**Folding 50 L crop-spraying quadcopter**

**Who needs it and why**
- Regional farm-machinery dealers build, sell and repair it for spraying contractors.
- Contractors treat small, wet or steep fields that a tractor can't enter. They drive between several fields a day.

**Volume and cost**
- 500 a year.
- Build cost aim: €4,500 without battery, with tooling spread over three years.

**Flight**
- Carries 50 L, or 50 kg, of liquid.
- Hovers for 9 minutes fully loaded.
- Full thrust at least 1.8 times the loaded weight, for gusts and sudden stops.
- At most 65 kg with battery and empty tank, so that two people can lift it.

**Spraying**
- At least 14 L/min in total.
- A swath of at least 7 m from 3 m above the crop.

**Transport**
- Folded, it stands in a pickup bed: at most 1.0 m wide, 1.2 m long and 1.1 m high.
- One person folds it without tools. It must not tip over meanwhile, with the tank empty and the battery in or out.
- Anyone can see at a glance whether a folding joint isn't locked.

**Must fit**
- The exchange battery that contractors already charge: 67 V nominal, 30 Ah, 13.8 kg, case 278 × 128 × 297 mm. It slides in from above on ribs at its sides and plugs downward at its back.

**Environment and service**
- Pesticide, liquid fertiliser, dust and sun. It is hosed down daily, and no liquid may reach live parts.
- The tank comes out for cleaning without tools.
- A dealer can replace any damaged part of the structure on its own.

**Design reasoning**

## What the brief asks of each rotor

At the mass limit the loaded machine weighs 65 + 50 = 115 kg, or 1,128 N. Full thrust must be 1.8 times that, which is 508 N a rotor. I design for 520 N.

Hover time asks for less mass than the lifting limit does. The battery holds 67 V × 30 Ah = 2.0 kWh. If 90% is used, 9 minutes allow 12 kW. With 1,422 mm propellers and 99.5 kg, ideal hover takes √(244³ / (2 × 1.225 × 1.59)) = 1.93 kW a rotor, or 7.7 kW in all. That asks for an overall efficiency of 64%, which has to be proved in flight. The mass budget is therefore 49.5 kg with an empty tank.

A 1,219 mm propeller would need 17% more power and hover for under 8 minutes. The large ones stand on a 1,612 mm square, with 190 mm between neighbouring tips.

## Where tank, battery and arms go

| Choice | Alternative | Why it loses | Chosen |
|---|---|---|---|
| Tank | Slung below the frame | The shoulder's 22 L over a 270 × 360 mm sump add about 230 mm of depth. The tank's floor is only 261 mm up, and the pumps need that room | Tank through an open frame, its shoulder on the rails |
| Battery | On top of the tank | 818 + 297 mm exceeds the 1.1 m limit, and it blocks the filler | Upright behind the tank |
| Folding | Upright hinge pins | The arms are 735 mm long and the hinges on one side 609 mm apart, so front and rear arms collide | Pins leaning 12° |
| Spraying | Nozzles on a boom | The boom is one more thing to fold | A spinning disc under each rotor |
| Frame | One welded frame | A bent corner scraps all of it | Bolted rails, cross members and corner blocks |

The tank's middle lies 37 mm ahead of the rotors' middle. Full, it offsets 50 × 37 = 1,850 kg mm of the battery's 13.8 × 226 = 3,120. The electronics go in the nose to offset more.

## Getting 382 N m through a folding joint

Full thrust bends the arm with 520 N × 0.735 m = 382 N m at the hinge's seam. Heels stand above the barrel, about 47 mm from the line of pin and hook, so these two share 382 / 0.047 = 8.1 kN. By their distances from the heel, the 10 mm pin takes 4.7 kN and the latch 3.4 kN. Both are hardened stainless steel.

The latch's hook draws the seam shut on an O-ring. A sprung plunger then drops into the collar. While the lever is nearly home but not locked, its knob stands out by 4 mm.

The leaning pin lifts a front rotor by about 257 mm over its 140° swing and sinks a rear one by as much. The folded arms pass each other and snap into rubber-lined clips.

The arm is a 50 × 46 mm carbon tube. At the collar's mouth it sees 520 × 611 / 3,480 = 91 MPa.

At the frame, each corner puts 520 × (806 − 168) = 332 N m into the cross member. Four 12 mm shear bushes, 28.5 mm from their common centre, take 2.9 kN each. That is 121 MPa in the 2 mm wall, half of 6061-T6's yield strength of 240 MPa. Fatigue there and at the tube's screw holes has still to be worked out.

## Rotor and disc drives

| Axis | Needs | Has |
|---|---|---|
| Rotor, hover at 99.5 kg | 37 × 244 / 520 = 17.4 N m at about 1,500 rpm | 17 N m rated |
| Rotor, full thrust | 37 N m at 2,200 rpm; 37 / 0.21 = 176 A | 37 N m peak; 200 A controller |
| Spray disc, 4 L/min at 10,000 rpm | 0.067 × 1,047 × 0.04² = 0.11 N m | 0.14 N m rated |

The rotor motors drive directly: 45 rpm/V × 67 V gives 3,015 rpm unloaded, so no reducer is needed. Two 6004 bearings carry each shaft. The folding blades swing on steel bushes sunk into the hub and the plate above it.

## Materials and processes at 500 a year

The cost aim rules out a mould for every small part and a forging die for the corners. One corner block serves all four corners, turned over as needed. Blocks, hinges and motor mounts are slices of extrusion, so most of their shape comes with the bar.

| Pieces | Material | Process and what it asks |
|---|---|---|
| Rails, cross members | 6061-T6 box section | Sawn, drilled in jigs, cable windows milled; straight |
| Corner blocks, hinges, motor mounts | 6061-T6 | Sliced extrusion, then milled; constant section |
| Legs with skid | 6061-T6 tube | Bent at one radius, 62 mm |
| Motor bases, bell tops, stalk cones | 6061-T6 | Turned, then drilled in jigs; the bell tops' windows milled |
| Pins, latch levers, studs | Stainless 420 | Turned or laser cut, hardened |
| Tank | HDPE | Rotationally moulded; 3 mm wall, large radii |
| Trays, clips, lid | PA6-GF30 | Injection moulded; draft, even walls |
| Canopy, tail cover, pod covers | ASA | Injection moulded |
| Spray discs and shrouds | Acetal | Injection moulded |
| Deck, pump plate, brackets | 5052-H32 | Laser cut, some bent |

Arm tubes, blades, motor windings and magnets, controllers, pumps, radars, cameras and the flight electronics are bought.

## Power and liquid past the hinges

Each arm carries two power leads, a signal lead and an 8 mm hose inside its tube. They lie in a loose coil that pays out when the arm folds. They pass through the hollow corner blocks; the rear arms' lines run on inside the rails.

Two 8 L/min pumps hang under the tank. The liquid goes through a flow meter on the front brace and a manifold under the nose tray, so that no hose joint lies beside the electronics. The distribution board is potted, its posts have boots, and the nose plugs are sealed.

## Building and servicing

The bolted frame comes first, then hinge roots, legs and trays. The arms are built on the bench and pinned on. Leads are drawn through the open corners before their caps go on. Tank, battery and propellers come last.

For cleaning, two thumb screws, two push-fit hoses and three plugs free the tank, which lifts straight out.

## Check against the brief

- **50 L, 50 kg:** met; the tank holds about 57 L by estimate.
- **9 minutes' loaded hover:** missed by estimate, and to be tested. It holds at the 49.5 kg budget only if the 64% efficiency is reached, and the parts add up to an estimated 57 kg, which would give about 8 minutes. The parts must lose those 7.5 kg, and whatever the heavier motors and longer skids asked for below add; where has to be worked out.
- **Thrust 1.8 times the weight:** met by calculation, to be tested; 2,080 / 976 = 2.1 at budget, and 2.0 at 57 kg.
- **65 kg:** met by budget and by estimate; to be weighed.
- **14 L/min:** to be tested; the pumps are rated at 16 L/min together, and hoses and valves take some of that.
- **7 m swath:** to be tested.
- **Folded size:** met; about 0.85 × 1.07 × 0.98 m, against 1.0 × 1.2 × 1.1 m.
- **Folding without tools or tipping:** no tools are needed, but it can tip: missed. Stability is to be tested, and holds only one side at a time, rear arm first. With both rear arms folded first and the battery out, it tips forward. The skids must carry their feet farther out, until no order of folding tips it; how far has to be worked out.
- **Visible lock:** missed, and to be tested. A lever that is well open shows by its angle, but one that is nearly home shows only by its knob, 4 mm out. The plunger must therefore raise a red flag, and a switch must keep the motors from starting until it sits in the collar's hole, but never stop them in flight.
- **Exchange battery:** met for the case, 278 mm wide between guides 280 mm apart. Not shown for its ribs and plug: they must be measured on a real battery before the flared guides and floating socket are released.
- **Hosing down, no liquid on live parts:** to be tested. Water can run through the open motors, so their coils and joints must first be sealed in resin.
- **Pesticide, fertiliser, dust, sun:** not shown. The HDPE and nylon parts need UV-stabilised grades. Hardened 420 steel, acetal and gaskets must be soaked in the liquids used, and the motors run in dust.
- **Tank out without tools:** met; thumb screws, hoses and plugs all come off by hand.
- **Damaged structure replaced singly:** met for rails, blocks and legs, missed for the arm tubes. A tube is glued as well as screwed into its collar, so the pair is replaced together. The glue must go, and the eight M5 screws alone be worked out and tested at full thrust. A leg socket and its corner plate are one welded part, bolted to the corner block. A new leg also needs new feet, which are glued on, but these are rubber and wear anyway.
- **500 a year:** not shown. The processes suit two machines a working day, but the dealers' assembly hours have to be worked out.
- **€4,500:** not costed; bought parts, labour and tooling over 1,500 machines must be added up. The shared corner block, sliced extrusions and laser-cut sheet serve it.

Two weak spots remain. In loaded hover the rotor motors run 2% over their rated torque at the mass budget, and 10% over at 57 kg, which eases only as the tank empties. A burnt-out motor means a crash, so heavier ones are needed, rated for hover at the mass limit: 37 × (1,128 / 4) / 520 = 20.1 N m. If they are taller, it must be checked that the front arms still swing clear over the rear ones' folded blades. Using 90% of the battery leaves little for a delayed landing. The flight controller must therefore be set to land by itself with that last 10%, a minute's hover, still unused. The model below has none of the changes asked for here yet, and mass, skids, lock switches, motors and arm joints hold up its release.

design.py (build123d, millimetres) builds the pieces and their assembly, and ends with product, the parts list, where each made piece names the folder of its shop programs. Its other words: bodies: what moves as one, the first standing still; joins: how the copies of a body hold; joints: a tree, each at 0 in the pose drawn; stops: copies that meet at the end of a range; cables: drawn only; order: each copy with the way it comes from, and how far; show: about six seconds of the product at work; bends: pressed aside as the other moves; carries: the load of its use; yearly: how many are made in a year; spec: the ratings, loads, sizes and flows of such a product; drives: what moves each axis; tools: tool points with their payload; balances: it walks, flies, swims or balances. Part 1 of 5:

FILE: design.py
"""Folding 50 L crop-spraying quadcopter. The nose points to -y."""

from functools import cache
from math import atan2, cos, degrees, hypot, radians, sin, tan

from build123d import *


# ---------------------------------------------------------------- main sizes
ROTOR_XY = 806  # each rotor from the two middle planes
AXIS_Z = 586  # arms and frame above the floor; the frame's heights count from here
ARM_ANGLE = 43  # from the cross axis
ARM_L = 735  # hinge seam to rotor
PROPELLER_ANGLE = {"front right": 90, "front left": 90, "rear right": 90, "rear left": 85}  # from the arm
THRUST = 520  # newtons of one rotor at full power
ARM_C, ARM_S = cos(radians(ARM_ANGLE)), sin(radians(ARM_ANGLE))
SEAM_X, SEAM_Y = ROTOR_XY - ARM_L * ARM_C, ROTOR_XY - ARM_L * ARM_S
TAP_DRILL = {3: 2.5, 4: 3.3, 5: 4.2, 6: 5.0, 8: 6.8}
PITCH = {3: 0.5, 4: 0.7, 5: 0.8, 6: 1.0, 8: 1.25}
CLEAR = {3: 3.4, 4: 4.5, 5: 5.5, 6: 6.6, 8: 9.0}
WALL = 2.5  # of the mouldings
DRAFT = 1

# ---------------------------------------------------------------- frame
FRAME_H, BOX_WALL, BOX_R = 76, 2, 1.5
HALF_H = FRAME_H / 2
RAIL_X, RAIL_W, RAIL_END = 189, 32, 228
RAIL_IN, RAIL_OUT = RAIL_X - RAIL_W / 2, RAIL_X + RAIL_W / 2
RAIL_CUT = RAIL_END - 0.8  # the sawn ends stand clear of the blocks, which the shear bushes alone locate
RAIL_SCREWS = [(214, z) for z in (-27, 27)]  # y, z; the same through the inner wall
CROSS_Y, CROSS_W, CROSS_END = 292, 25, 195
CROSS_MID = CROSS_Y + CROSS_W / 2
CROSS_SCREWS = [(x, z) for x in (159, 177) for z in (-27, 27)]
# Every frame screw runs in a flanged bush that fills the wall's hole and is sunk into the block. Four take a corner's 300 N m into the rail
# and four its 330 N m into the cross member, at 2.9 kN each and 120 MPa in the walls
SHEAR_D, SHEAR_SINK, SHEAR_FLANGE, SHEAR_ACCESS = 12, 4, (15, 1), 15.5
CROSS_SLOT_X, CROSS_SLOT = 79, (94, 52, 8)  # cable windows
LEAD_X, LEAD_HOLE = 171, 26  # both battery leads side by side
HOLD_X, HOLD_TUBE = 196, (10, 12)  # the tank's thumb screws and their guide tubes, with room for its shrinkage: bore, outside
TRAY_SCREWS_X = (-135, -15, 15, 135)
GUSSET_X, GUSSET_Z = 137, 22  # the trays' upper screws
DECK_SCREW_X = 30
RIVET_NUT, NUT_FLANGE = (6, 8), (9, 0.8)  # M4, in the walls of the box sections; those of the trays' gussets have a flat head
CABLE_BUSH, LEAD_SLEEVE = (16, 20.8, 6), (22, LEAD_HOLE + 0.8, CROSS_W)  # rubber, larger than their holes
BLOCK_IN, BLOCK_WALL, BLOCK_FACE = 150, 16, 76
BLOCK_WEB, BLOCK_SIDE, BLOCK_SEAT = 9, 4, 13  # its walls toward the rail, the middle and the cross member
TENON_W, TENON_L, TENON_H, TENON_TIP = RAIL_W - 2 * BOX_WALL - 0.2, 36, FRAME_H - 2 * BOX_WALL - 0.4, (7, 13)  # the last is its taper
DUCT, DUCT_DEPTH = (TENON_W, 36, 6), BLOCK_WEB + 1  # the cables' way into the rail, between the tenon's two prongs
WINDOW_Y, WINDOW, WINDOW_DEPTH = 260, (36, 52, 7), BLOCK_SIDE + 3  # cable window of the corner block
ROOT_L, PORT_D, ROOT_BOLT_R = 60, 32, 22
ROOT_DOWEL, ROOT_DOWEL_OUT = (5, 12), 5  # two on the bolts' circle set the rotor upright
FACE_X, FACE_Y = SEAM_X - ROOT_L * ARM_C, SEAM_Y - ROOT_L * ARM_S
MAST = (FACE_X - 9 * ARM_C, FACE_Y - 9 * ARM_S)  # the antenna's stud
CAP_SCREWS = [(168, 283), MAST]
PLATE_SCREWS = [*CAP_SCREWS, (RAIL_X, 199)]
WHIP = (209, 242)
PLATE_T, CAP_T = 8, 2  # the plate takes a side landing in its welded state
GUIDE_Y, GUIDE_L, GUIDE_IN, GUIDE_SCREWS = 173, 38, 140, (-28, 28)  # battery guides

# ---------------------------------------------------------------- landing gear
LEG_D, LEG_WALL, LEG_R = 30, 1.5, 62
LEG_TOP = (174, 234, -HALF_H - PLATE_T)  # where the leg's axis meets the corner plate
LEG_SPLAY, LEG_RAKE, LEG_GAP = 9, 15, 6
FOOT_D, FOOT_L, FOOT_Y = 48, 74, 245
HUMP_H, HUMP_ANGLE, HUMP_FLAT = 108, 55, 124
LEG_DROP = (AXIS_Z + LEG_TOP[2] - FOOT_D / 2) / cos(radians(LEG_SPLAY))  # in the plane of the leg
SLEEVE_D, SLEEVE_WALL, SLEEVE_L, SLEEVE_BOLT = 35, 2.3, 58, 38
BRACE_D, BRACE_WALL, BRACE_DOWN = 16, 1.5, 245  # the last along the leg
FERRULE_D, FERRULE_WALL, FERRULE_L = 20, 1.9, 46  # the sleeves on the braces' ends
BAND_H, BAND_T, BAND_BOLT, BAND_PINCH = 16, 4, 29, 24

# ---------------------------------------------------------------- arm hinge
HINGE_LEAN = 12  # along the arm: front arms rise as they fold, rear arms sink
HINGE_D, HINGE_FLAT, LUG_H, PAD_OUT, PAD_W = 70, 37, 62, 40, 26
PIN_OFF, PIN_D, KNUCKLE_R, LUG_L = 50, 10, 10, 30
EAR_IN, EAR_OUT, TONGUE = 15.15, 26, 14  # half heights
BUSH_D, BUSH_L, BUSH_FLANGE = 13, 10, (18, 1)
HEEL_Y, HEEL_W, HEEL_TOP, HEEL_FLAT, HEEL_L = 11, 10, 50, 5, 28  # the heels above and below the seam take the arm's moment, 47 mm from pin and hook
ROOT_BORE, ROOT_FLOOR, PAD_WALL = 56, 8, 18  # the last under the latch
SEAL_D, SEAL_CORD, SEAL_GROOVE = 60, 2, (2.5, 1.7)  # as fitted: an O-ring 58 x 2, whose stretch keeps it in the groove while the arm is folded; squeezed by 13%
COLLAR_L, COLLAR_HEAD, COLLAR_D, COLLAR_LIP, COLLAR_PORT = 124, 38, 66, 69, 44
TUBE_D, TUBE_BORE, TUBE_FIT, TUBE_START = 50, 46, 0.1, 28
TUBE_SCREWS = [(x, angle) for x in (56, 90) for angle in range(45, 360, 90)]  # they end at the tube's inner wall, and leave its bore to the harness
TUBE_DRAIN = (-185, 6)  # from the rotor, diameter
LATCH_SPAN, LATCH_T, LATCH_OPEN, LATCH_TAIL = 22, 5, 40, (80, 22)  # the hook takes 3.4 kN at full thrust
STUD_D, STUD_SINK = 16, 9  # the seat in the pad takes that load, at 140 MPa on its edge
LATCH_PLAY = 0.7  # under the studs' heads, so that the thickest coated plate still turns when they are clamped
JOURNAL_D, STUD_THROW = 16.5, 0.2  # the studs are eccentric, and are turned until the hook draws the seam tight
LATCH_STOP, LATCH_STOP_PIN = 15, (4, 12)  # from the pivot toward the seam
LOCK_AT, LOCK_PIN, LOCK_HOLE, LOCK_LIFT = 44, 5, 6, 5  # the index plunger in the lever's tail, from the pivot
FOLD, BLADE_FOLD = 140, 92
STOW = {-1: 0, 1: -2}  # how far front and rear propellers are turned off their arms to fold
CLIP_Y, CLIP_T, CLIP_R, CLIP_MOUTH = 62, 20, 42, -8
CLIP_SCREWS = [(y, z) for y in (-16, 16) for z in (-24, 24)]
LINER_T, LINER_R = 12, 35

# ---------------------------------------------------------------- pod and motor, from the rotor's axis on the arm's axis
MOUNT_X0, MOUNT_X1, MOUNT_TOP, MOUNT_W, MOUNT_BOTTOM = -68, 50, 38, 96, -38.5
CLAMP_Y, CLAMP_X = 31, (-40, -5, 30)
MOTOR_SCREWS = [(x, y) for x in (-14, 14) for y in (-42, 42)]
BASE_VENT_R, BASE_VENT_D, BASE_VENTS = 41, 12, (-51, -17, 17, 51)  # through mount and motor base, beside the mount's webs: they let the pod's air up into the coils
COVER_SCREWS = [(x, y) for x in (-61, 44) for y in (-35, 35)]
DAMPERS = [(x, y) for x in (-20.5, 20.5) for y in (-20.5, 20.5)]
HOSE_PORT = 20
CLOCK_X, CLOCK_PIN = 34, (2.4, 4, 8)  # a spring pin through mount and tube sets the rotor's place and roll
POD_BELT, POD_TOP, POD_BOTTOM, POD_TAIL = 22, 50, MOUNT_BOTTOM - WALL, -80
POD_PLAN = [(87, 0), (87, 30), (72, 56), (44, 68), (-20, 68), (POD_TAIL, 58), (POD_TAIL, 0)]
POD_SEAM = 0.3  # between tub and shoulder
POD_VENT, POD_DRAIN = (-52, 29, 8), (58, -22, 5)  # x, z, diameter
POD_SCALLOP = (-10, 62, 12, 39)  # in the shoulder's edge: x, y, diameter, floor
POD_KNEE, POD_RISE = -28, 9  # where the tub's floor starts to rise toward the hood, and its angle
NOSE_END, NOSE_TOP, NOSE_W = -146, 66, 98  # the controller's hood
ESC_X0, ESC_X1, ESC_W, ESC_H, SHELF_T = -112, -81, 80, 22, 2
ESC_SCREWS = [(x, y) for x in (-105, -88) for y in (-34, 34)]
# The propeller's wash falls through upright fins of 500 cm2, and leaves by the hood's end: the 60 W of loaded hover warm them by 18 to 28 K
FINS, FIN_PITCH, FIN_T, FIN_LOW, FIN_TOP = 15, 4.5, 1.2, 27, NOSE_TOP + 5
FIN_W = (FINS - 1) * FIN_PITCH + FIN_T
HOOD_WINDOW, HOOD_SLOTS = (31, 58), (30, 40, -10, 24)  # from and to in z; the outlets beside the tube, in y and z
ESC_SLOT, SNOUT_WALL = (-96.5, 25, 24, 8), 3  # where the leads leave the tube: x, length, width, radius
HOOD_SCREWS = [(y, 50) for y in (-37, 37)]
BASE_D, BASE_T, SEAT_D, SEAT_Z, POST_TOP = 98, 8, 56, 59, 84
BEARING, SPACER_L = (20, 42, 12), 19  # 6004 with two seals
STATOR_D, STATOR_H, SLOTS, MAGNETS = 138, 25, 36, 42
BELL_D, BELL_BORE, BELL_Z0, BELL_TOP, BELL_LIP, BELL_WEB = 150, 146, 52, 102, 3, 91
BELL_SCREW_Z, SPOKES = 95, 6
BELL_NOTCHES, BELL_NOTCH = 12, (8, 2)  # round the rim: width, depth
SHAFT_HEAD = (24, 3)
HUB_W, HUB_H, HUB_PLATE_T, PIVOT_X = 38, 13, 6, 38
HUB_SCREWS = [(x, y) for x in (-14, 14) for y in (-11, 11)]
STOP_X, STOP_D, STOP_L = 17, 5, 35
BLADE_ROOT_T, PIVOT_D, PIVOT_SEATS = 14, 16, (4, 2.5)  # the bush is sunk into hub and plate, which take the blade's 5.2 kN
BLADE_BOLT_L, WASHER, LOCKNUT = 55, (8.4, 16, 1.6), (8, 13, 7, 2.5)  # ISO 7089 and ISO 7040, M8
BLADE_WASHER = (16.2, 32, 2)
BLADE_SPRING, BLADE_SPRING_H = (16.3, 31.5, 0.8), 1.2  # DIN 2093 C, 1.85 high when free: 660 N, and 2.4 N m of friction
HUB_GAP = BLADE_ROOT_T + 2 * BLADE_WASHER[2] + BLADE_SPRING_H
# radius, chord, leading edge ahead of the pivot line, its height, pitch angle, thickness
BLADE = [(68, 42, 21, 0, 0, 12), (95, 48, 23, 3, 9, 12), (145, 78, 32, 7, 19, 11), (220, 104, 39, 10, 19, 10), (310, 98, 37, 11, 15, 8.5),
         (410, 84, 32, 9, 12, 7), (510, 69, 26, 4, 10, 5.5), (600, 56, 20, -3, 8, 4.5), (660, 46, 14, -10, 7, 3.5), (692, 36, 6, -16, 7, 3), (711, 18, -8, -23, 7, 2)]

# ---------------------------------------------------------------- atomiser, heights from the arm's axis
DAMPER_D, DAMPER_H = 11, 18
FLANGE_W, FLANGE_T, FLANGE_Z = 53, 4, POD_BOTTOM - DAMPER_H
STALK_D, STALK_WALL, STALK_END = 24, 1.5, -145
NECK_D, NECK_BORE, NECK_END = 22, 17, -153
CONE_TOP, CONE_Z, CONE_END, CONE_D = STALK_END + 8, -173, -181, 49
HEAD_D, HEAD_WALL, HEAD_FLOOR, SHROUD_D, SHROUD_Z, SHROUD_RIBS = 44, 2.2, -211, 92, -231, 18
FEED_R, FEED_D, FEED_Z = 18.5, 4, -181.5  # the channel in the body's wall, and the drilling that leads to it
CONE_SCREWS, HEAD_SCREWS, LEAD_PORT = (90, 210, 330), (60, 180, 300), (10.5, 135, 6)  # angles; the last is radius, angle, diameter
SPIN_D, SPIN_L, SPIN_TOP, SPIN_SHAFT, SPIN_SCREW_R = 30, 36, -186, 6, 10.5  # the disc's motor
HOSE_D, SUCTION_D, BARB_D = 8, 12, 9.5  # 8 x 6 hose in push-fit sockets, 12 x 9 hose on barbs
PUSH_FIT, CONNECTOR_H = (HOSE_D + 0.1, 14, 13), 16  # bore, outside, depth
DISC_D, DISC_Z, DISC_RIBS = 80, -246, 24

# ---------------------------------------------------------------- tank, from its middle at the top of the rails
TANK_Y, TANK_WALL, TANK_R = -37, 3, 9
TANK_TOP, TANK_NECK, TANK_BOTTOM = 152, 171, -363
TANK_UP, TANK_WAIST, TANK_LOW = (217, 192), (169, 186), (138, 183)  # half width, half length; the waist clears the frame by twice what a rotomoulding strays
TANK_V, TANK_FLAT = 8, 24
TANK_PADS, PAD_Y, PAD_H = [(-148, -86), (-282, -208)], (44, 163), 7  # heights, and along the side
TANK_BAND = (44, -312, -84, 3)  # half width, from, to, height
NECK, MOUTH = (135, 80), (108, 54, 25)
RING, RING_T, RING_SKIRT = (149, 89, 30), 3, 6
RING_SCREWS = [(-60, -63), (60, -63), (-60, 63), (60, 63), (-117, 0), (117, 0)]
NECK_GASKET_T, RING_GAP, RING_FOOT_D = 3, 2, 8  # the ring's feet limit the squeeze to a third
GASKET_T, LID_Z, LID_TOP = 5, 6.2, 21
LID_RIB = (1.5, 10, 0.8)  # root, height, radius of the inside corners
LID_HINGE, LID_LUG_X, LID_OPEN = (97, 10.6), 57, 195
LID_NOSE_W, LID_NOSE_OUT = 20, 2.3  # the second beyond the ring
CATCH_W, CATCH_T, CATCH_PLAY, CATCH_SCREW_X = 34, 0.4, 0.2, 9
CATCH_Y, CATCH_FOOT = -RING[1] - CATCH_T / 2, -2 * RING_SKIRT
CATCH_TRAVEL, CATCH_POST = 3.3, (13, 3, 22)  # two posts stop the leaf at half its yield stress: inner edge, thickness, top
CATCH_PATH = [(CATCH_Y, CATCH_FOOT), (CATCH_Y, LID_TOP + 3), (CATCH_Y - 8, LID_TOP + 9)]
OUTLET_D, OUTLET_BORE, SENSOR_X, SENSOR_D = 20, 14, 72, 10
TANK_INSERT, INSERT_FLANGE = (6, 12, 13), (16, 1.5)  # blind: thread, over the knurl, length; its flange bears on the rail or the pump plate
TANK_POCKET = (TANK_INSERT[1] - 0.4, TANK_INSERT[2] + 1.5)  # as moulded: the knurl melts into its wall
WAIST_CORNER = (15, 26)  # clears the screws in the rails' inner walls
PUMP_PLATE_W, PUMP_PLATE_T, PUMP_PLATE_L = 112, 5, 146
TANK_SCREWS = [(-46, 12), (46, 12)]  # across, and up the slope
PUMP_AT, PUMP_L = 26, 128  # up the slope
PUMP_SCREWS = [(x, s) for x in (-38, 38) for s in (52, 108)]

# ---------------------------------------------------------------- covers, from their rim at the middle of the inner edge
RIM_Z, TRAY_FLOOR, COVER_LEAN, COVER_R = -26, -HALF_H, 2, 9
CANOPY_Y, TAIL_Y = -236, 293
CANOPY_PLAN = [(0, -240), (52, -240), (138, -214), (190, -152), (190, 0), (0, 0)]
CANOPY_SIDE, CANOPY_RIDGE, SPINE_TOP, SPINE_NOSE = 91, 132, 169, -244
TAIL_PLAN = [(0, 0), (187, 0), (187, 122), (152, 163), (0, 163)]
TAIL_TOP = 117
NOTCH_X, NOTCH_Z = 148, 68  # the tail's room for the corner blocks
CANOPY_SEAL, RIM_GAP, CORNER_GAP = 4, 2.8, 3  # square sponge strip between canopy and tray, and between both and the frame: squeezed by about 30%
GUSSET_W, GUSSET_L, GUSSET_BACK, GUSSET_WEB, RIB_DRAFT = 17, 120, 3.2, 1.3, 0.55  # the webs at their top
PANEL_W, PANEL_T, PANEL_H = 88, 2, (85, 78)
LUG_Z, LUG_X, COVER_HOLE = 12, 20, 3.6  # the screws of the covers
INSERT = (3, 4, 4)  # thread, outside, length
SIDE_LUG_Y = (-120, 75)

# ---------------------------------------------------------------- battery and electronics
BATTERY_Y, BATTERY, BATTERY_Z = 226, (278, 128, 297), -208
BATTERY_LEAD_IN, BATTERY_LIFT = 7, 330  # the chamfer at its foot; how far it is lifted to come out
BATTERY_PLAY, BOLT_GRIP, BOLT_STROKE, BOLT_H = 0.4, 5, 6, 14  # its side play, and how far its two catches reach under the guides
LID_SCREWS, PLUG_KNOB = [(x, y) for x in (-118, 118) for y in (-44, 44)], (22, 10)  # on the battery's lid and on its plug
SOCKET, SOCKET_SCREW_X = (84, 28, 30), DECK_SCREW_X
BOARD_Y, BOARD, BOARD_R, BOARD_Z = -372, (256, 92, 2), 4, -30
WELL_WALL, WELL_LEDGE, POTTING_T = 1.5, 1, 4.5  # the board is the floor of a well in the tray, which is poured full
CAPACITORS = [(x, 5) for x in (-16, 0, 16)]  # they stand out of the potting
BOARD_SCREWS = [(x, y) for x in (-122, 0, 122) for y in (-38, 38)]
BUS_Y, BUS_W, BUS_T = {"+": 22, "-": -12}, 16, 2  # a copper bar for each pole, right across the board
BATTERY_POSTS = {"+": 111, "-": 94}  # x; both on the right, where the pair of leads comes in
ARM_POSTS = {"rear": {"+": 78, "-": 65}, "front": {"+": 51, "-": 38}}  # x, on the arm's own side
OUTLETS = {"right pump": (70, -32), "left pump": (-70, -32), "power module": (-30, -32), "control": (14, -32)}  # soldered leads, with a sealed plug at their far end
DECK_Y, DECK, DECK_T = -332, (230, 136, 20), 2
MODULES = {"Flight controller": (0, -338, 48, 74, 18), "Power module": (-72, -365, 54, 40, 16), "CAN hub": (72, -300, 62, 48, 22), "Receiver": (-72, -300, 60, 42, 14)}
# Each lead's sealed socket: the module's face (x, y), the place along it and the height
FRONT, REAR, LEFT, RIGHT = (0, -1), (0, 1), (-1, 0), (1, 0)
HUB_PORTS = ["battery", "front right", "compass", "front left", "height radar", "rear right", "radar", "rear left"]
SOCKETS = {
    "Flight controller": {**{lead: (REAR, 11 * k - 16.5, 9) for k, lead in enumerate(("left antenna", "level switch", "flow meter", "right antenna"))},
                          "control": (FRONT, 14, 9), "Power module": (LEFT, -24, 7), "Receiver": (LEFT, 26, 7), "CAN hub": (RIGHT, 22, 7)},
    "Power module": {"supply": (FRONT, 0, 8), "Flight controller": (RIGHT, 3, 7)},
    "CAN hub": {**{lead: (REAR, 7 * k - 24.5, 15.5 if k % 2 else 6) for k, lead in enumerate(HUB_PORTS)}, "Flight controller": (LEFT, -16, 7)},
    "Receiver": {"left whip": (REAR, -14, 7), "rear camera": (REAR, 0, 7), "right whip": (REAR, 14, 7), "camera": (FRONT, 14, 7), "Flight controller": (RIGHT, -12, 7)},
}
COMPASS = (-165, 398, 30, 30, 10)  # in the tail, far from the supply: x, y and size
DROP, DROP_D = (126, -252), 20  # where leads leave the nose
DROP_LEADS, HOSE_SLANT = [(4, 0, -4), (3, 3.5, 3), (3, -3.5, 3)], 30  # the pump's and two sensors': diameter, x, y; the hoses, from upright
MANIFOLD_W, MANIFOLD_DROP, VALVE_L = 52, 17.5, 26  # it hangs under the nose, outside the electronics' bay
MANIFOLD_PORTS, HOSE_ENTRIES = {"front": -254, "rear": -270, "in": -286}, {"front": 84, "rear": 104}  # y; x where each arm's hose comes up through the tray
TRAY_DRAINS = [(0, -460), (-45, -460), (45, -460), (-50, -280), (50, -280)]
CAMERA, CAMERA_AT = (102, 42, 38), (-425, -98)
CAMERA_PATH = [(-346, TRAY_FLOOR - WALL - 1), (-378, TRAY_FLOOR - WALL - 1), (-378, -104), (-404, -104)]
CAMERA_SCREW_X, CAMERA_LEAD, CAMERA_LEAD_D = 11, (-32, -436), 8
RADAR, RADAR_SCREW_X = (85, 72, 24), 24
HEIGHT_RADAR, HEIGHT_RADAR_EAR = (38, 34, 12), 3  # under the flow meter; it looks straight down at cruising pitch
RADAR_PATH = [(-9, 16), (-9, -44), (48, -44)]  # from the brace's axis, raked with the legs


# ================================================================ shapes that many pieces share
def hole(at, along, d, depth, **more):
    return dict(at=tuple(at), along=tuple(along), d=d, depth=depth, **more)


def tapped(at, along, size, depth, through=False):
    """A metric coarse thread. A blind one is drilled three pitches deeper; through a wall of that depth, the tap runs on."""
    depth += 2.5 * PITCH[size] * through
    return hole(at, along, TAP_DRILL[size], depth + (2 if through else 3) * PITCH[size], tap=size, tap_depth=depth)


def rod(at, along, d, length):
    return Solid.make_cylinder(d / 2, length, Plane(at, z_dir=along))


def drill(holes):
    cuts = []
    for h in holes:
        way = Vector(h["along"]).normalized()
        start = Vector(h["at"]) - way * h.get("above", 1)
        cuts.append(rod(start, way, h.get("ream", h["d"]), h["depth"] + h.get("above", 1)))
        if "tap" in h:
            cuts.append(rod(start, way, h["tap"], h["tap_depth"] + h.get("above", 1)))
    if cuts:
        add(cuts, mode=Mode.SUBTRACT)


def outline(corners):
    """A polygon of (x, y) or (x, y, corner radius)."""
    with BuildSketch() as s:
        Polygon(*[c[:2] for c in corners], align=None)
        for c in corners:
            if len(c) > 2:
                fillet(s.vertices().sort_by_distance((c[0], c[1], 0))[0], c[2])
    face = s.sketch.face()
    return face if face.normal_at().Z > 0 else -face


def turned(profile):
    """A body of revolution about z through (radius, z)."""
    return Solid.revolve(Plane.XZ * outline(profile), 360, Axis.Z)


def both(half):
    """A plan that is given for x >= 0, completed."""
    right = [p for p in half if p[0] > 0]
    return right + [(-p[0], *p[1:]) for p in reversed(right)]


def walls(plan, lean, z=0):
    """The faces that stand on an anticlockwise plan at height z and lean inward."""
    faces = []
    for (x0, y0), (x1, y1) in zip(plan, plan[1:] + plan[:1]):
        out = Vector(y1 - y0, x0 - x1).normalized()
        faces.append(((x0, y0, z), (out.X, out.Y, tan(radians(lean)))))
    return faces


def lid_and_floor(z0, z1):
    return [((0, 0, z0), (0, 0, -1)), ((0, 0, z1), (0, 0, 1))]


def pair(point, normal, flip=(-1, 1, 1)):
    return [(point, normal), tuple(tuple(a * b for a, b in zip(v, flip)) for v in (point, normal))]


def faceted(faces, radius=0, inset=0):
    """The convex body behind faces (point, outward normal), its edges rounded; inset gives the room in a wall of that thickness."""
    body = Solid.make_box(2000, 2000, 2000, Plane((-1000, -1000, -1000)))
    for point, normal in faces:
        out = Vector(normal).normalized()
        body = body.split(Plane(Vector(point) - out * (radius or inset), z_dir=out), Keep.BOTTOM)
    return body.offset_3d(None, radius - inset) if radius else body


def above(body, z):
    return body.split(Plane.XY.offset(z), Keep.TOP)


def frustum(x0, x1, y0, y1, z0, z1, lean=DRAFT):
    """A block that stands on z0 and narrows toward z1."""
    up = 1 if z1 > z0 else -1
    return faceted(walls([(x0, y0), (x1, y0), (x1, y1), (x0, y1)], lean * up, z0) + [((0, 0, z0), (0, 0, -up)), ((0, 0, z1), (0, 0, up))])


def boss(x, y, d, z0, z1, lean=DRAFT):
    """A round boss or core pin, d across at z0, that narrows toward z1."""
    if not lean:
        return rod((x, y, z0), (0, 0, z1 - z0), d, abs(z1 - z0))
    return Solid.make_cone(d / 2, d / 2 - abs(z1 - z0) * tan(radians(lean)), abs(z1 - z0), Plane((x, y, z0), z_dir=(0, 0, z1 - z0)))


def strip(path, t, radius, width):
    """Sheet of thickness t, bent along its middle line (y, z) with that inside radius."""
    with BuildPart() as p:
        with BuildSketch(Plane.YZ):
            with BuildLine():
                FilletPolyline(*path, radius=radius + t / 2)
            trace(line_width=t)
        extrude(amount=width / 2, both=True)
    return p.part


def ring(bore, outside, length):
    with BuildPart() as p:
        with BuildSketch():
            Circle(outside / 2)
            Circle(bore / 2, mode=Mode.SUBTRACT)
        extrude(amount=length)
    return p.part


def box_section(w, half_length, plane):
    with BuildPart() as p:
        with BuildSketch(plane):
            RectangleRounded(w, FRAME_H, BOX_R)
            Rectangle(w - 2 * BOX_WALL, FRAME_H - 2 * BOX_WALL, mode=Mode.SUBTRACT)
        extrude(amount=half_length, both=True)
    return p.part


def polar(r, angle):
    return r * cos(radians(angle)), r * sin(radians(angle))


def on(place, x=0, y=0, z=0):
    return (place * Pos(x, y, z)).position


def way_of(place, v):
    return on(place, *v) - place.position


X, Y, Z = Vector(1, 0, 0), Vector(0, 1, 0), Vector(0, 0, 1)
LOW = (Align.CENTER, Align.CENTER, Align.MIN)
HIGH = (Align.CENTER, Align.CENTER, Align.MAX)


# ================================================================ frame
RAIL_NUTS = [*[hole((RAIL_W / 2, s * CLIP_Y + y, z), -X, RIVET_NUT[0], 4) for s in (-1, 1) for y, z in CLIP_SCREWS],
             *[hole((-RAIL_W / 2, s * GUIDE_Y, z), X, RIVET_NUT[0], 4) for s in (-1, 1) for z in GUIDE_SCREWS]]
RAIL_HOLES = [
    *[hole((RAIL_W / 2, s * y, z), -X, SHEAR_D - 0.2, RAIL_W + 3, ream=SHEAR_D) for s in (-1, 1) for y, z in RAIL_SCREWS],
    *[hole((PLATE_SCREWS[2][0] - RAIL_X, s * PLATE_SCREWS[2][1], -HALF_H), Z, CLEAR[6], 3) for s in (-1, 1)],
    hole((HOLD_X - RAIL_X, 0, HALF_H), -Z, HOLD_TUBE[1] + 0.1, FRAME_H + 1),
    *RAIL_NUTS,
]


def make_side_rail():
    """The same on both sides; the rear arms' leads and hoses run inside, and on the right both battery leads."""
    with BuildPart() as p:
        add(box_section(RAIL_W, RAIL_CUT, Plane.XZ))
        drill(RAIL_HOLES)
    return p.part


def make_guide_tube():
    """Bonded through the rail: it keeps the thumb screw from the harness, and takes its clamp."""
    return ring(*HOLD_TUBE, FRAME_H)


SHEAR_R, SHEAR_L, SHEAR_BORE = (SHEAR_D - 0.03) / 2, BOX_WALL + SHEAR_SINK - 0.3, 6.4
SHEAR_PROFILE = [(SHEAR_R - 0.3, -SHEAR_L), (SHEAR_R, 0.3 - SHEAR_L), (SHEAR_R, 0), (SHEAR_FLANGE[0] / 2, 0), (SHEAR_FLANGE[0] / 2, SHEAR_FLANGE[1])]


def make_shear_bush():
    """Its full diameter runs right up to the flange, which its screw clamps on the wall."""
    with BuildPart() as p:
        add(turned([(SHEAR_BORE / 2, -SHEAR_L), *SHEAR_PROFILE, (SHEAR_BORE / 2, SHEAR_FLANGE[1])]))
    return p.part


CROSS_NUTS = [*[hole((x, 0, -HALF_H), Z, RIVET_NUT[0], 4) for x in TRAY_SCREWS_X], *[hole((s * DECK_SCREW_X, 0, HALF_H), -Z, RIVET_NUT[0], 4) for s in (-1, 1)]]
GUSSET_NUTS = [hole((s * GUSSET_X, CROSS_W / 2, GUSSET_Z), -Y, RIVET_NUT[0], 4) for s in (-1, 1)]
CROSS_HOLES = [
    *[hole((s * x, CROSS_W / 2, z), -Y, SHEAR_ACCESS, 4) for s in (-1, 1) for x, z in CROSS_SCREWS],
    *[hole((s * x, -CROSS_W / 2, z), Y, SHEAR_D - 0.2, 5, ream=SHEAR_D) for s in (-1, 1) for x, z in CROSS_SCREWS],
    *[hole((s * LEAD_X, CROSS_W / 2, 0), -Y, LEAD_HOLE, CROSS_W + 1) for s in (-1, 1)],
    *CROSS_NUTS, *GUSSET_NUTS,
]


def make_cross_member():
    with BuildPart() as p:
        add(box_section(CROSS_W, CROSS_END, Plane.YZ))
        with BuildSketch(Plane.XZ):
            with Locations((-CROSS_SLOT_X, 0), (CROSS_SLOT_X, 0)):
                RectangleRounded(*CROSS_SLOT)
        extrude(amount=CROSS_W, both=True, mode=Mode.SUBTRACT)
        drill(CROSS_HOLES)
    return p.part


def make_tube_plug():
    with BuildPart() as p:
        with BuildSketch():
            RectangleRounded(CROSS_W, FRAME_H, BOX_R)
        extrude(amount=2)
        Box(CROSS_W - 2 * BOX_WALL, FRAME_H - 2 * BOX_WALL, 4, align=HIGH)
    return p.part


def on_face(across, behind=0):
    """A point in plan at the slanting face of the rear right corner block."""
    return FACE_X + across * ARM_S - behind * ARM_C, FACE_Y - across * ARM_C - behind * ARM_S


FACE_END = (FACE_X - (CROSS_Y - FACE_Y) * ARM_S / ARM_C, CROSS_Y)
BLOCK_BACK = [(BLOCK_IN, CROSS_Y, 2), (BLOCK_IN, RAIL_END, 2)]
BLOCK_FRONT = [(on_face(BLOCK_FACE / 2, 11)[0], RAIL_END, 2), (*on_face(BLOCK_FACE / 2), 2), (*FACE_END, 2)]
INWARD = (-ARM_C, -ARM_S, 0)
ROOT_BOLTS = [polar(ROOT_BOLT_R, a) for a in range(45, 360, 90)]
SHEAR_SEATS = [*[hole((RAIL_X + s * TENON_W / 2, y, z), X * -s, SHEAR_D, SHEAR_SINK) for s in (-1, 1) for y, z in RAIL_SCREWS],
               *[hole((x, CROSS_Y, z), -Y, SHEAR_D, SHEAR_SINK) for x, z in CROSS_SCREWS]]
BLOCK_HOLES = [
    *[tapped((*on_face(t), z), INWARD, 6, 14) for t, z in ROOT_BOLTS],
    *[tapped((RAIL_X + TENON_W / 2, y, z), -X, 6, TENON_W, True) for y, z in RAIL_SCREWS],
    *[tapped((x, CROSS_Y, z), -Y, 6, BLOCK_SEAT, True) for x, z in CROSS_SCREWS],
    *[hole((*on_face(s * ROOT_BOLT_R), 0), INWARD, ROOT_DOWEL[0] - 0.2, 9, ream=ROOT_DOWEL[0]) for s in (-1, 1)],
    hole((LEAD_X, CROSS_Y, 0), -Y, LEAD_HOLE, 22),
    *[tapped((*at, s * HALF_H), Z * -s, 6, 14) | ({"depth": HALF_H - PORT_D / 2 + 2} if at == MAST else {})  # the antenna's lead goes on into the port
      for s in (-1, 1) for at in PLATE_SCREWS],
]
PORT_DEPTH = BLOCK_WALL + 5


def block_section():
    """A closed cell, whose web runs into the arm's face with a full radius: 125 MPa at full thrust."""
    taper, length = TENON_TIP
    tenon = [(RAIL_X + s * x, RAIL_END - y, *r) for s in (-1, 1)
             for x, y, *r in ((TENON_W / 2, 0), (TENON_W / 2, TENON_L - length, 4), (TENON_W / 2 - taper, TENON_L, 3))[::-s]]
    side, web, seat = BLOCK_IN + BLOCK_SIDE, RAIL_END + BLOCK_WEB, CROSS_Y - BLOCK_SEAT
    with BuildSketch() as s:
        add(outline([*BLOCK_BACK, *tenon, *BLOCK_FRONT]))
        add(outline([(side, web - 2, 4), (210, web, 8), (*on_face(9, BLOCK_WALL), 5), (on_face(-36, BLOCK_WALL)[0], seat, 3), (side, seat, 3)]), mode=Mode.SUBTRACT)
        with Locations(CAP_SCREWS[0]):
            Circle(6.5)
    return s.sketch


def make_corner_block():
    """A slice of hollow extrusion, the same at all four corners. Its tenon fills the rail."""
    with BuildPart() as p:
        extrude(block_section(), HALF_H, both=True)
        with Locations(*[(RAIL_X, RAIL_END - TENON_L, s * (TENON_H + DUCT[1]) / 2) for s in (-1, 0, 1)]):
            Box(RAIL_W, 2 * TENON_L, DUCT[1], mode=Mode.SUBTRACT)
        with BuildSketch(Plane.XZ.offset(-RAIL_END)):
            with Locations((RAIL_X, 0)):
                RectangleRounded(*DUCT)
        extrude(amount=-DUCT_DEPTH, mode=Mode.SUBTRACT)
        with BuildSketch(Plane.YZ.offset(BLOCK_IN)):
            with Locations((WINDOW_Y, 0)):
                RectangleRounded(*WINDOW)
        extrude(amount=WINDOW_DEPTH, mode=Mode.SUBTRACT)
        drill([hole((*on_face(0), 0), INWARD, PORT_D, PORT_DEPTH), *SHEAR_SEATS, *BLOCK_HOLES])
    return p.part


def make_window_plug():
    """Shuts a rear block's window, which no cable takes."""
    with BuildPart() as p:
        with BuildSketch():
            RectangleRounded(WINDOW[0] + 4, WINDOW[1] + 4, WINDOW[2] + 2)
        extrude(amount=1.5)
        with BuildSketch():
            RectangleRounded(WINDOW[0] + 0.6, WINDOW[1] + 0.6, WINDOW[2] + 0.3)
            RectangleRounded(WINDOW[0] - 4, WINDOW[1] - 4, WINDOW[2] - 2, mode=Mode.SUBTRACT)
        extrude(amount=-BLOCK_SIDE)
    return p.part


def make_corner_cap():
    """Covers the block and the cross member's end, and is the canopy seal's seat there."""
    with BuildPart() as p:
        with BuildSketch():
            add(outline([(BLOCK_IN, CROSS_Y + CROSS_W, 2), BLOCK_BACK[1], *BLOCK_FRONT[:2], FACE_END, (FACE_END[0], CROSS_Y + CROSS_W, 2)]))
            with Locations(*CAP_SCREWS):
                Circle(CLEAR[6] / 2, mode=Mode.SUBTRACT)
        extrude(amount=CAP_T / 2, both=True)
    return p.part


PLATE_HOLES = [
    *[hole((x, y, PLATE_T / 2), -Z, CLEAR[6], PLATE_T + 1) for x, y in PLATE_SCREWS],
    hole((LEG_TOP[0] + 4, LEG_TOP[1] + 4, PLATE_T / 2), -Z, 5, PLATE_T + 1),
    tapped((*WHIP, PLATE_T / 2), -Z, 6, PLATE_T, True),
]


def make_corner_plate(holes=PLATE_HOLES):
    """Closes the block from below and carries the leg's sleeve; the small hole vents the weld."""
    with BuildPart() as p:
        with BuildSketch():
            add(outline([BLOCK_BACK[0], (BLOCK_IN, 208, 6), (RAIL_IN, 190, 6), (RAIL_OUT + 2, 190, 6), *BLOCK_FRONT]))
        extrude(amount=PLATE_T / 2, both=True)
        drill(holes)
    return p.part


GUIDE_DEPTH, GUIDE_SLOT, GUIDE_NOTCH, GUIDE_FLARE = RAIL_IN - GUIDE_IN, 12, 9, 3


def make_battery_guide():
    """An open box on the rail, z inward; the battery's rib slides through the notches in its ends, of which the upper one is flared."""
    with BuildPart() as p:
        add(frustum(-GUIDE_L / 2, GUIDE_L / 2, -HALF_H + 2, HALF_H - 2, 0, GUIDE_DEPTH))
        add(frustum(-GUIDE_L / 2 + 3.6, GUIDE_L / 2 - 3.6, -HALF_H + 5.6, HALF_H - 5.6, GUIDE_DEPTH, 4, 0.6), mode=Mode.SUBTRACT)
        add(frustum(-GUIDE_SLOT / 2 - 0.4, GUIDE_SLOT / 2 + 0.4, -FRAME_H, FRAME_H, GUIDE_DEPTH, GUIDE_DEPTH - GUIDE_NOTCH), mode=Mode.SUBTRACT)
        top, mouth = HALF_H - 2, GUIDE_SLOT / 2 + 0.4
        funnel = both([(mouth - 1, top - GUIDE_FLARE - 1), (mouth + GUIDE_FLARE + 1, top + 1)])
        add(faceted(walls(funnel, -DRAFT, GUIDE_DEPTH) + lid_and_floor(GUIDE_DEPTH - GUIDE_NOTCH, GUIDE_DEPTH + 1)), mode=Mode.SUBTRACT)
        split(bisect_by=Plane((0, top - GUIDE_FLARE, GUIDE_DEPTH), z_dir=(0, -1, -1)))
        add([boss(0, y, CLEAR[4] + 0.2, 5, -1) for y in GUIDE_SCREWS], mode=Mode.SUBTRACT)
    return p.part


# ================================================================ landing gear
def leg_corners():
    """The leg's middle line in its own plane (y along the skid, z up from the corner plates)."""
    top = Vector(LEG_TOP[1], 0) + Vector(*polar(LEG_GAP, LEG_RAKE - 90))
    heel = LEG_TOP[1] + LEG_DROP * tan(radians(LEG_RAKE))
    crest = HUMP_FLAT / 2 + LEG_R * tan(radians(HUMP_ANGLE / 2))
    half = [(top.X, top.Y), (heel, -LEG_DROP), (crest + HUMP_H / tan(radians(HUMP_ANGLE)), -LEG_DROP), (crest, HUMP_H - LEG_DROP)]
    return half + [(-y, z) for y, z in reversed(half)]


LEG_WAY = Vector(0, *polar(1, LEG_RAKE - 90))
LEG_HOLES = [hole((-LEG_D / 2, s * (LEG_TOP[1] + SLEEVE_BOLT * LEG_WAY.Y), SLEEVE_BOLT * LEG_WAY.Z), X, CLEAR[5], LEG_D + 1) for s in (-1, 1)]


def make_leg():
    """Two legs and the arched skid, bent from one tube."""
    with BuildPart() as p:
        with BuildLine(Plane.YZ) as line:
            FilletPolyline(*leg_corners(), radius=LEG_R)
        with BuildSketch(Plane((0, *leg_corners()[0]), z_dir=LEG_WAY)):
            Circle(LEG_D / 2)
            Circle(LEG_D / 2 - LEG_WALL, mode=Mode.SUBTRACT)
        sweep(path=line.line)
        drill(LEG_HOLES)
    return p.part


def sleeve_up(hand):
    """Straight up, as a sleeve sees it: its z runs down the leg, its x along the bolt."""
    return Vector(sin(radians(LEG_SPLAY)), hand * cos(radians(LEG_SPLAY)) * LEG_WAY.Y, cos(radians(LEG_SPLAY)) * LEG_WAY.Z)


SLEEVE_HOLES = [hole((-SLEEVE_D / 2, 0, SLEEVE_BOLT), X, CLEAR[5], SLEEVE_D + 1)]


def make_leg_sleeve(hand=1):
    with BuildPart() as p:
        with BuildSketch(Plane.XY.offset(SLEEVE_L)):
            Circle(SLEEVE_D / 2)
            Circle(SLEEVE_D / 2 - SLEEVE_WALL, mode=Mode.SUBTRACT)
        extrude(amount=-SLEEVE_L - SLEEVE_D)
        split(bisect_by=Plane((0, 0, 0), z_dir=sleeve_up(hand)), keep=Keep.BOTTOM)
        drill(SLEEVE_HOLES)
    return p.part


def make_leg_sleeve_mirrored():
    return make_leg_sleeve(-1)


FOOT_GROOVES, FOOT_BORE = (-12, 0, 12), LEG_D + 0.1


def make_foot():
    r, inner, groove = FOOT_D / 2, FOOT_BORE / 2, []
    for z in FOOT_GROOVES:
        groove += [(r, z - 3), (r - 4, z - 2), (r - 4, z + 2), (r, z + 3)]
    with BuildPart() as p:
        add(turned([(inner, -FOOT_L / 2), (r - 3, -FOOT_L / 2), (r, -FOOT_L / 2 + 3), *groove, (r, FOOT_L / 2 - 3), (r - 3, FOOT_L / 2), (inner, FOOT_L / 2)]))
    return p.part


LEG_PLANE = Pos(LEG_TOP[0], 0, LEG_TOP[2]) * Rot(0, -LEG_SPLAY, 0)  # the right leg in the frame


def down_leg(sx, sy, length):
    """A place so far down the leg at that corner; z runs down the leg and x outward."""
    way = way_of(LEG_PLANE, LEG_WAY)
    at = Vector(LEG_TOP) + way * length
    way = Vector(sx * way.X, sy * way.Y, way.Z)
    return Location(Plane((sx * at.X, sy * at.Y, at.Z), x_dir=X * sx - way * (sx * way.X), z_dir=way))


BRACE_END = on(down_leg(1, 1, BRACE_DOWN), -BAND_BOLT)
BAND_HOLES = [hole((-BAND_BOLT, -FERRULE_D / 2 - BAND_T, 0), Y, CLEAR[5], FERRULE_D + 2 * BAND_T + 1), hole((-BAND_T - 1, BAND_PINCH, 0), X, CLEAR[4], 2 * BAND_T + 3)]


def make_brace_clamp(holes=BAND_HOLES):
    """A slit band round the leg, with a fork for the brace."""
    with BuildPart() as p:
        for z in (BAND_H / 2, -BAND_H / 2):
            add(boss(0, 0, LEG_D + 2 * BAND_T, 0, z, 0.6))
            add([frustum(-BAND_BOLT - 8, -10, *sorted((s * FERRULE_D / 2, s * (FERRULE_D / 2 + BAND_T))), 0, z, 0.6) for s in (-1, 1)])
            add(frustum(-BAND_T - 1, BAND_T + 1, 16, BAND_PINCH + 5, 0, z, 0.6))
        for z in (BAND_H / 2, -BAND_H / 2):
            add([boss(0, 0, LEG_D + 0.17, z, 0, 0.6), frustum(-1.1, 1.1, 10, 40, z, 0, 0.6)], mode=Mode.SUBTRACT)
        drill(holes)
    return p.part


BRACE_L = 2 * round(BRACE_END.X + 8)
BRACE_HOLES = [hole((s * x, -BRACE_D / 2, 0), Y, d, BRACE_D + 1) for s in (-1, 1) for x, d in ((BRACE_END.X, CLEAR[5]), (RADAR_SCREW_X, CLEAR[4]))]


def make_brace():
    with BuildPart() as p:
        with BuildSketch(Plane.YZ):
            Circle(BRACE_D / 2)
            Circle(BRACE_D / 2 - BRACE_WALL, mode=Mode.SUBTRACT)
        extrude(amount=BRACE_L / 2, both=True)
        drill(BRACE_HOLES)
    return p.part


FERRULE_HOLES = [hole((BRACE_END.X, -FERRULE_D / 2, 0), Y, CLEAR[5], FERRULE_D + 1)]


def make_brace_sleeve():
    """Doubles the brace's wall under the clamp's bolt."""
    with BuildPart() as p:
        with BuildSketch(Plane.YZ.offset(BRACE_L / 2)):
            Circle(FERRULE_D / 2)
            Circle(FERRULE_D / 2 - FERRULE_WALL, mode=Mode.SUBTRACT)
        extrude(amount=-FERRULE_L)
        drill(FERRULE_HOLES)
    return p.part


# ================================================================ arm hinge: x runs out along the arm from the seam, hand 1 has its pin at +y
SEAM = Rot(0, HINGE_LEAN, 0)  # its z is the pin, its x stands square on the seam
PIN_WAY, SEAM_WAY = Vector(sin(radians(HINGE_LEAN)), 0, cos(radians(HINGE_LEAN))), Vector(cos(radians(HINGE_LEAN)), 0, -sin(radians(HINGE_LEAN)))


def hinge_section(hand, bore):
    """The extrusion of root and collar: a barrel with the pin's lug on one side, the latch's pad on the other, and the heels' ribs."""
    def tangent(y, z):
        return polar(HINGE_D / 2, degrees(atan2(z, y)) + (1 if y > 0 else -1) * degrees(atan2((y * y + z * z - HINGE_D ** 2 / 4) ** 0.5, HINGE_D / 2)))
    lug, pad = (PIN_OFF + KNUCKLE_R + 1, LUG_H / 2), (-PAD_OUT, PAD_W / 2)
    top = [lug, tangent(*lug), tangent(*pad), pad]
    with BuildSketch() as s:
        Circle(HINGE_D / 2)
        add(outline([(hand * y, z) for y, z in top + [(y, -z) for y, z in reversed(top)]]))
        with Locations((hand * HEEL_Y, 0)):
            Rectangle(HEEL_W, 2 * HEEL_TOP)
        Circle(bore / 2, mode=Mode.SUBTRACT)
    return s.sketch


def heel_relief(way, up, heel):
    """What is cut off a rib, in x and z: all of it, or what lies behind its heel."""
    lean, low, back = tan(radians(HINGE_LEAN)), HINGE_D / 2 + 0.2, -way * (ROOT_L + 1)
    front = [(up * HEEL_TOP * lean - way * HEEL_FLAT, up * HEEL_TOP), (up * low * lean - way * HEEL_L, up * low, 11)] if heel else [(way * HEEL_L, up * HEEL_TOP), (way * HEEL_L, up * low)]
    return outline([*front, (back, up * low), (back, up * HEEL_TOP)])


KNUCKLE = [(-LUG_L, HINGE_FLAT - 1), (0, HINGE_FLAT - 1), (0, PIN_OFF - KNUCKLE_R), (KNUCKLE_R, PIN_OFF - KNUCKLE_R, 3.5), (KNUCKLE_R, PIN_OFF + KNUCKLE_R, 9.5),
           (-7, PIN_OFF + KNUCKLE_R, 6), (-LUG_L, HINGE_FLAT + 4)]

def knuckle(hand, way, z0, z1):
    """A lug round the pin that reaches past the seam toward way."""
    return SEAM * Solid.extrude(outline([(way * c[0], hand * c[1], *c[2:]) for c in KNUCKLE]).moved(Pos(0, 0, z0)), (0, 0, z1 - z0))


def hinge_half(hand, way, length, bore, lower_heel=True):
    with BuildPart() as p:
        extrude(Plane.YZ.offset(way * 20) * hinge_section(hand, bore), length + 20, dir=(-way, 0, 0))
        split(bisect_by=Plane((0, 0, 0), z_dir=SEAM_WAY * -way))
        split(bisect_by=Plane((0, hand * HINGE_FLAT, 0), z_dir=(0, -hand, 0)))
        for up in (-1, 1):
            extrude(Plane.XZ * heel_relief(way, up, lower_heel or up > 0), HINGE_FLAT, both=True, mode=Mode.SUBTRACT)
    return p.part


SEAL_SEAT = SEAL_D + 0.06
ROOT_BOLT_HOLES = [hole((-ROOT_L, y, z), X, CLEAR[6], ROOT_FLOOR + 1) for y, z in ROOT_BOLTS]
ROOT_DOWEL_HOLES = [hole((-ROOT_L, s * ROOT_BOLT_R, 0), X, ROOT_DOWEL[0] + 0.1, ROOT_DOWEL_OUT + 0.5) for s in (-1, 1)]
LATCH_X = LATCH_SPAN + STUD_THROW  # the lever's pivot


def stud_seat(hand, x):
    return hole((x, -hand * PAD_OUT, 0), Y * hand, STUD_D, STUD_SINK)


def stud_hole(hand, x):
    return tapped((x, hand * (STUD_SINK - PAD_OUT), 0), Y * hand, 6, PAD_WALL - STUD_SINK, True)


def root_holes(hand):
    return [stud_hole(hand, -LATCH_SPAN)]


def root_hollow(hand):
    """Room for the bolts' heads; its flat leaves a thick wall for the latch's stud."""
    with BuildSketch() as s:
        Circle(ROOT_BORE / 2)
        with Locations((hand * (PAD_WALL - PAD_OUT - 10), 0)):
            Rectangle(20, ROOT_BORE, mode=Mode.SUBTRACT)
        fillet([v for v in s.vertices() if abs(v.Y) > 1], 10.5)
    return s.sketch


def make_hinge_root(hand=1):
    with BuildPart() as p:
        add(hinge_half(hand, 1, ROOT_L, PORT_D))
        add([knuckle(hand, 1, EAR_IN, EAR_OUT), knuckle(hand, 1, -EAR_OUT, -EAR_IN)])
        extrude(Plane.YZ.offset(ROOT_FLOOR - ROOT_L) * root_hollow(hand), ROOT_L + 10, dir=X, mode=Mode.SUBTRACT)
        with BuildSketch(Plane((0, 0, 0), z_dir=SEAM_WAY)):  # groove of the O-ring
            Circle(SEAL_SEAT / 2 + SEAL_GROOVE[0])
            Circle(SEAL_SEAT / 2, mode=Mode.SUBTRACT)
        extrude(amount=-SEAL_GROOVE[1], mode=Mode.SUBTRACT)
        drill([hole(Y * hand * PIN_OFF + PIN_WAY * EAR_OUT, -PIN_WAY, PIN_D, 2 * EAR_OUT + 1), *ROOT_BOLT_HOLES, *ROOT_DOWEL_HOLES, stud_seat(hand, -LATCH_SPAN), *root_holes(hand)])
    return p.part


def make_hinge_root_left():
    return make_hinge_root(-1)


COLLAR_TURNED = [(COLLAR_D / 2 + 1.5, COLLAR_HEAD), (COLLAR_D / 2, COLLAR_HEAD + 6), (COLLAR_D / 2, COLLAR_L - 26), (COLLAR_D / 2 - 2.5, COLLAR_L - 10), (COLLAR_D / 2 - 2.5, COLLAR_L - 8),
                 (COLLAR_LIP / 2 - 1, COLLAR_L - 5), (COLLAR_LIP / 2 - 1, COLLAR_L - 1), (COLLAR_LIP / 2 - 2, COLLAR_L)]
COLLAR_BORE = [((TUBE_D + TUBE_FIT) / 2 + 1, COLLAR_L), ((TUBE_D + TUBE_FIT) / 2, COLLAR_L - 1), ((TUBE_D + TUBE_FIT) / 2, TUBE_START), (COLLAR_PORT / 2, TUBE_START)]


def round_tube(d):
    """Where the tube's screws meet a cylinder of that diameter, and the way they point."""
    return [((x, *polar(d / 2, angle)), (0, *polar(-1, angle))) for x, angle in TUBE_SCREWS]


def collar_holes(hand):
    return [
        stud_hole(hand, LATCH_SPAN),
        hole((LATCH_X - LATCH_STOP, -hand * PAD_OUT, 0), Y * hand, LATCH_STOP_PIN[0] - 0.2, 9, ream=LATCH_STOP_PIN[0]),
        hole((LATCH_X + LOCK_AT, -hand * COLLAR_D / 2, 0), Y * hand, LOCK_HOLE, LOCK_LIFT),
        *[tapped(at, along, 5, (COLLAR_D - TUBE_D) / 2, True) for at, along in round_tube(COLLAR_D)],
    ]


def make_hinge_collar(hand=1, rear=False):
    """A front collar swings over the rear arm's folded blades, and so has no lower heel; a rear one lies turned over, and needs it."""
    with BuildPart() as p:
        add(hinge_half(hand, -1, COLLAR_HEAD, COLLAR_PORT, rear))
        add(knuckle(hand, -1, -TONGUE, TONGUE))
        with Locations(Rot(0, 90, 0)):
            add(turned([(0, COLLAR_HEAD), *COLLAR_TURNED, (0, COLLAR_L)]))
            add(turned([(0, COLLAR_L), *COLLAR_BORE, (0, TUBE_START)]), mode=Mode.SUBTRACT)
        drill([hole(Y * hand * PIN_OFF + PIN_WAY * TONGUE, -PIN_WAY, BUSH_D, 2 * TONGUE + 1), stud_seat(hand, LATCH_SPAN), *collar_holes(hand)])
    return p.part


def make_hinge_collar_left():
    return make_hinge_collar(-1)


def make_hinge_collar_rear():
    return make_hinge_collar(1, True)


def make_hinge_collar_rear_left():
    return make_hinge_collar(-1, True)


PIN_R, PIN_GRIP, PIN_END, PIN_SLOT = (PIN_D - 0.04) / 2, 2 * EAR_OUT - 0.4, 14, 2
PIN_PROFILE = [(3.2, -PIN_GRIP - PIN_END), (4, 0.8 - PIN_GRIP - PIN_END), (4, -PIN_GRIP - 2), (3.1, -PIN_GRIP - 2), (3.1, -PIN_GRIP), (PIN_R - 0.5, -PIN_GRIP), (PIN_R, -PIN_GRIP + 0.5), (PIN_R, 0), (7.5, 0), (7.5, 3.4), (6.9, 4)]


def make_hinge_pin():
    """Hardened and ground: it takes 5 kN at full thrust. M8 at its end, with the relief inside the washer; the slot holds it while the locknut is run up snug, to 5 N m."""
    with BuildPart() as p:
        add(turned([(0, PIN_PROFILE[0][1]), *PIN_PROFILE, (0, PIN_PROFILE[-1][1])]))
        with Locations((0, 0, 4)):
            Box(20, PIN_SLOT, 2 * PIN_SLOT, mode=Mode.SUBTRACT)
    return p.part


BUSH_R = (BUSH_D + 0.06) / 2
BUSH_PROFILE = [(BUSH_R - 0.4, -BUSH_L), (BUSH_R, -BUSH_L + 0.8), (BUSH_R, 0), (BUSH_FLANGE[0] / 2, 0), (BUSH_FLANGE[0] / 2, BUSH_FLANGE[1])]
BUSH_BORE = PIN_D + 0.1


def make_hinge_bush():
    with BuildPart() as p:
        add(turned([(BUSH_BORE / 2, -BUSH_L), *BUSH_PROFILE, (BUSH_BORE / 2, BUSH_FLANGE[1])]))
    return p.part


STUD_R, STUD_GRIP, STUD_HEAD_R, STUD_FLATS = (STUD_D - 0.03) / 2, LATCH_T + LATCH_PLAY, 12, 21
STUD_TOP, JOURNAL_R, JOURNAL_FROM = STUD_GRIP + 2, (JOURNAL_D - 0.03) / 2, 0.2
STUD_SEAT = [(STUD_R - 0.4, -STUD_SINK), (STUD_R, 0.4 - STUD_SINK), (STUD_R, JOURNAL_FROM)]
STUD_HEAD = [(STUD_HEAD_R, STUD_GRIP), (STUD_HEAD_R, STUD_TOP - 0.6), (STUD_HEAD_R - 0.6, STUD_TOP)]


def make_latch_stud():
    """Hardened eccentric sleeve: the lever's pivot on the collar, and its catch on the root. A spanner sets it, and a screw clamps it in its seat."""
    with BuildPart() as p:
        add(turned([(0, -STUD_SINK), *STUD_SEAT, (0, JOURNAL_FROM)]))
        add(rod((STUD_THROW, 0, JOURNAL_FROM), Z, 2 * JOURNAL_R, STUD_GRIP - JOURNAL_FROM))
        add(turned([(0, STUD_GRIP), *STUD_HEAD, (0, STUD_TOP)]))
        Box(2 * STUD_D, STUD_FLATS, 2 * STUD_D, mode=Mode.INTERSECT)
        drill([hole((0, 0, STUD_TOP), -Z, CLEAR[6], STUD_TOP + STUD_SINK + 1)])
    return p.part


LATCH_REACH, HOOK_PLAY = 2 * LATCH_SPAN, 1  # the play lies on the side that takes no load
LATCH_EYE, HOOK_SEAT, HOOK_RAMP, HOOK_DRAW = JOURNAL_D + 0.02, 10, 8, 0.5  # seat and ramp in degrees; the ramp rises 4 degrees, and so locks itself
LOCK_THREAD = hole((LOCK_AT, 0, LATCH_T / 2), -Z, 7.2, LATCH_T + 3, tap=8, pitch=0.75, tap_depth=LATCH_T + 1.8)


def hook_opening():
    """The ramp draws the seam shut against the O-ring; the seat is struck about the pivot, so that the load can't turn the lever."""
    r, mouth = JOURNAL_D / 2, 24
    outer, inner = LATCH_REACH + r, LATCH_REACH - r - HOOK_PLAY
    with BuildSketch() as s:
        with BuildLine():
            FilletPolyline((-inner, 0), (-inner, r), (-outer, r), (-outer, 0), radius=7.5)
            seat = CenterArc((0, 0), outer, 180, HOOK_SEAT)
            ramp = ThreePointArc(seat @ 1, *[polar(outer + k * HOOK_DRAW, 180 + HOOK_SEAT + k * HOOK_RAMP) for k in (0.5, 1)])
            Polyline(ramp @ 1, (-outer, -mouth), (14 - inner, -mouth), (-inner, 0))
        make_face()
    return s.sketch


def make_latch_lever(holes=(LOCK_THREAD,)):
    """Its hook drops over the stud on the root, and the plunger in its tail locks it there; the knob stands out until it does. The tail sweeps up to clear the folded blades, and the slot limits its swing."""
    tip, (x, y) = -LATCH_REACH - 22, LATCH_TAIL
    with BuildPart() as p:
        with BuildSketch():
            add(outline([(tip + 8, -22, 3), (2, -22, 14), (22, -7, 14), (47, -8, 10), (x, y, 3), (x - 6, y + 5, 3), (47, 8, 14), (22, 8, 20), (-16, 26, 30), (tip, 26, 22), (tip, -5, 14)]))
            Circle(LATCH_EYE / 2, mode=Mode.SUBTRACT)
            add(hook_opening(), mode=Mode.SUBTRACT)
            SlotArc(Edge.make_circle(LATCH_STOP, start_angle=176, end_angle=178.3 + LATCH_OPEN), LATCH_STOP_PIN[0] + 1, mode=Mode.SUBTRACT)
        extrude(amount=LATCH_T / 2, both=True)
        drill(holes)
    return p.part


LOCK_NOSE, LOCK_COLLAR = -LATCH_T - 6, (6.4, 1.5)


def make_lock_plunger():
    """z outward from the lever's face. Its spring isn't drawn"""
    with BuildPart() as p:
        add(turned([(0, LOCK_NOSE), (3.5, LOCK_NOSE), (4, LOCK_NOSE + 0.5), (4, 0), (0, 0)]))
        add(nut(LOCK_PIN, 10, 4))
        add([rod((0, 0, LOCK_NOSE), Z, LOCK_PIN + 0.06, 20), rod((0, 0, LOCK_NOSE + 4), Z, LOCK_COLLAR[0] + 0.1, LOCK_COLLAR[1] + LOCK_LIFT)], mode=Mode.SUBTRACT)
    return p.part


def make_lock_plunger_pin():
    r, tip = LOCK_PIN / 2, LOCK_NOSE - LOCK_LIFT
    with BuildPart() as p:
        add(turned([(0, tip), (r - 0.6, tip), (r, tip + 0.6), (r, 4.3), (5, 4.3), (5, 8), (8, 11), (8, 13), (7, 14), (0, 14)]))
        add(rod((0, 0, LOCK_NOSE + 4), Z, *LOCK_COLLAR))
    return p.part
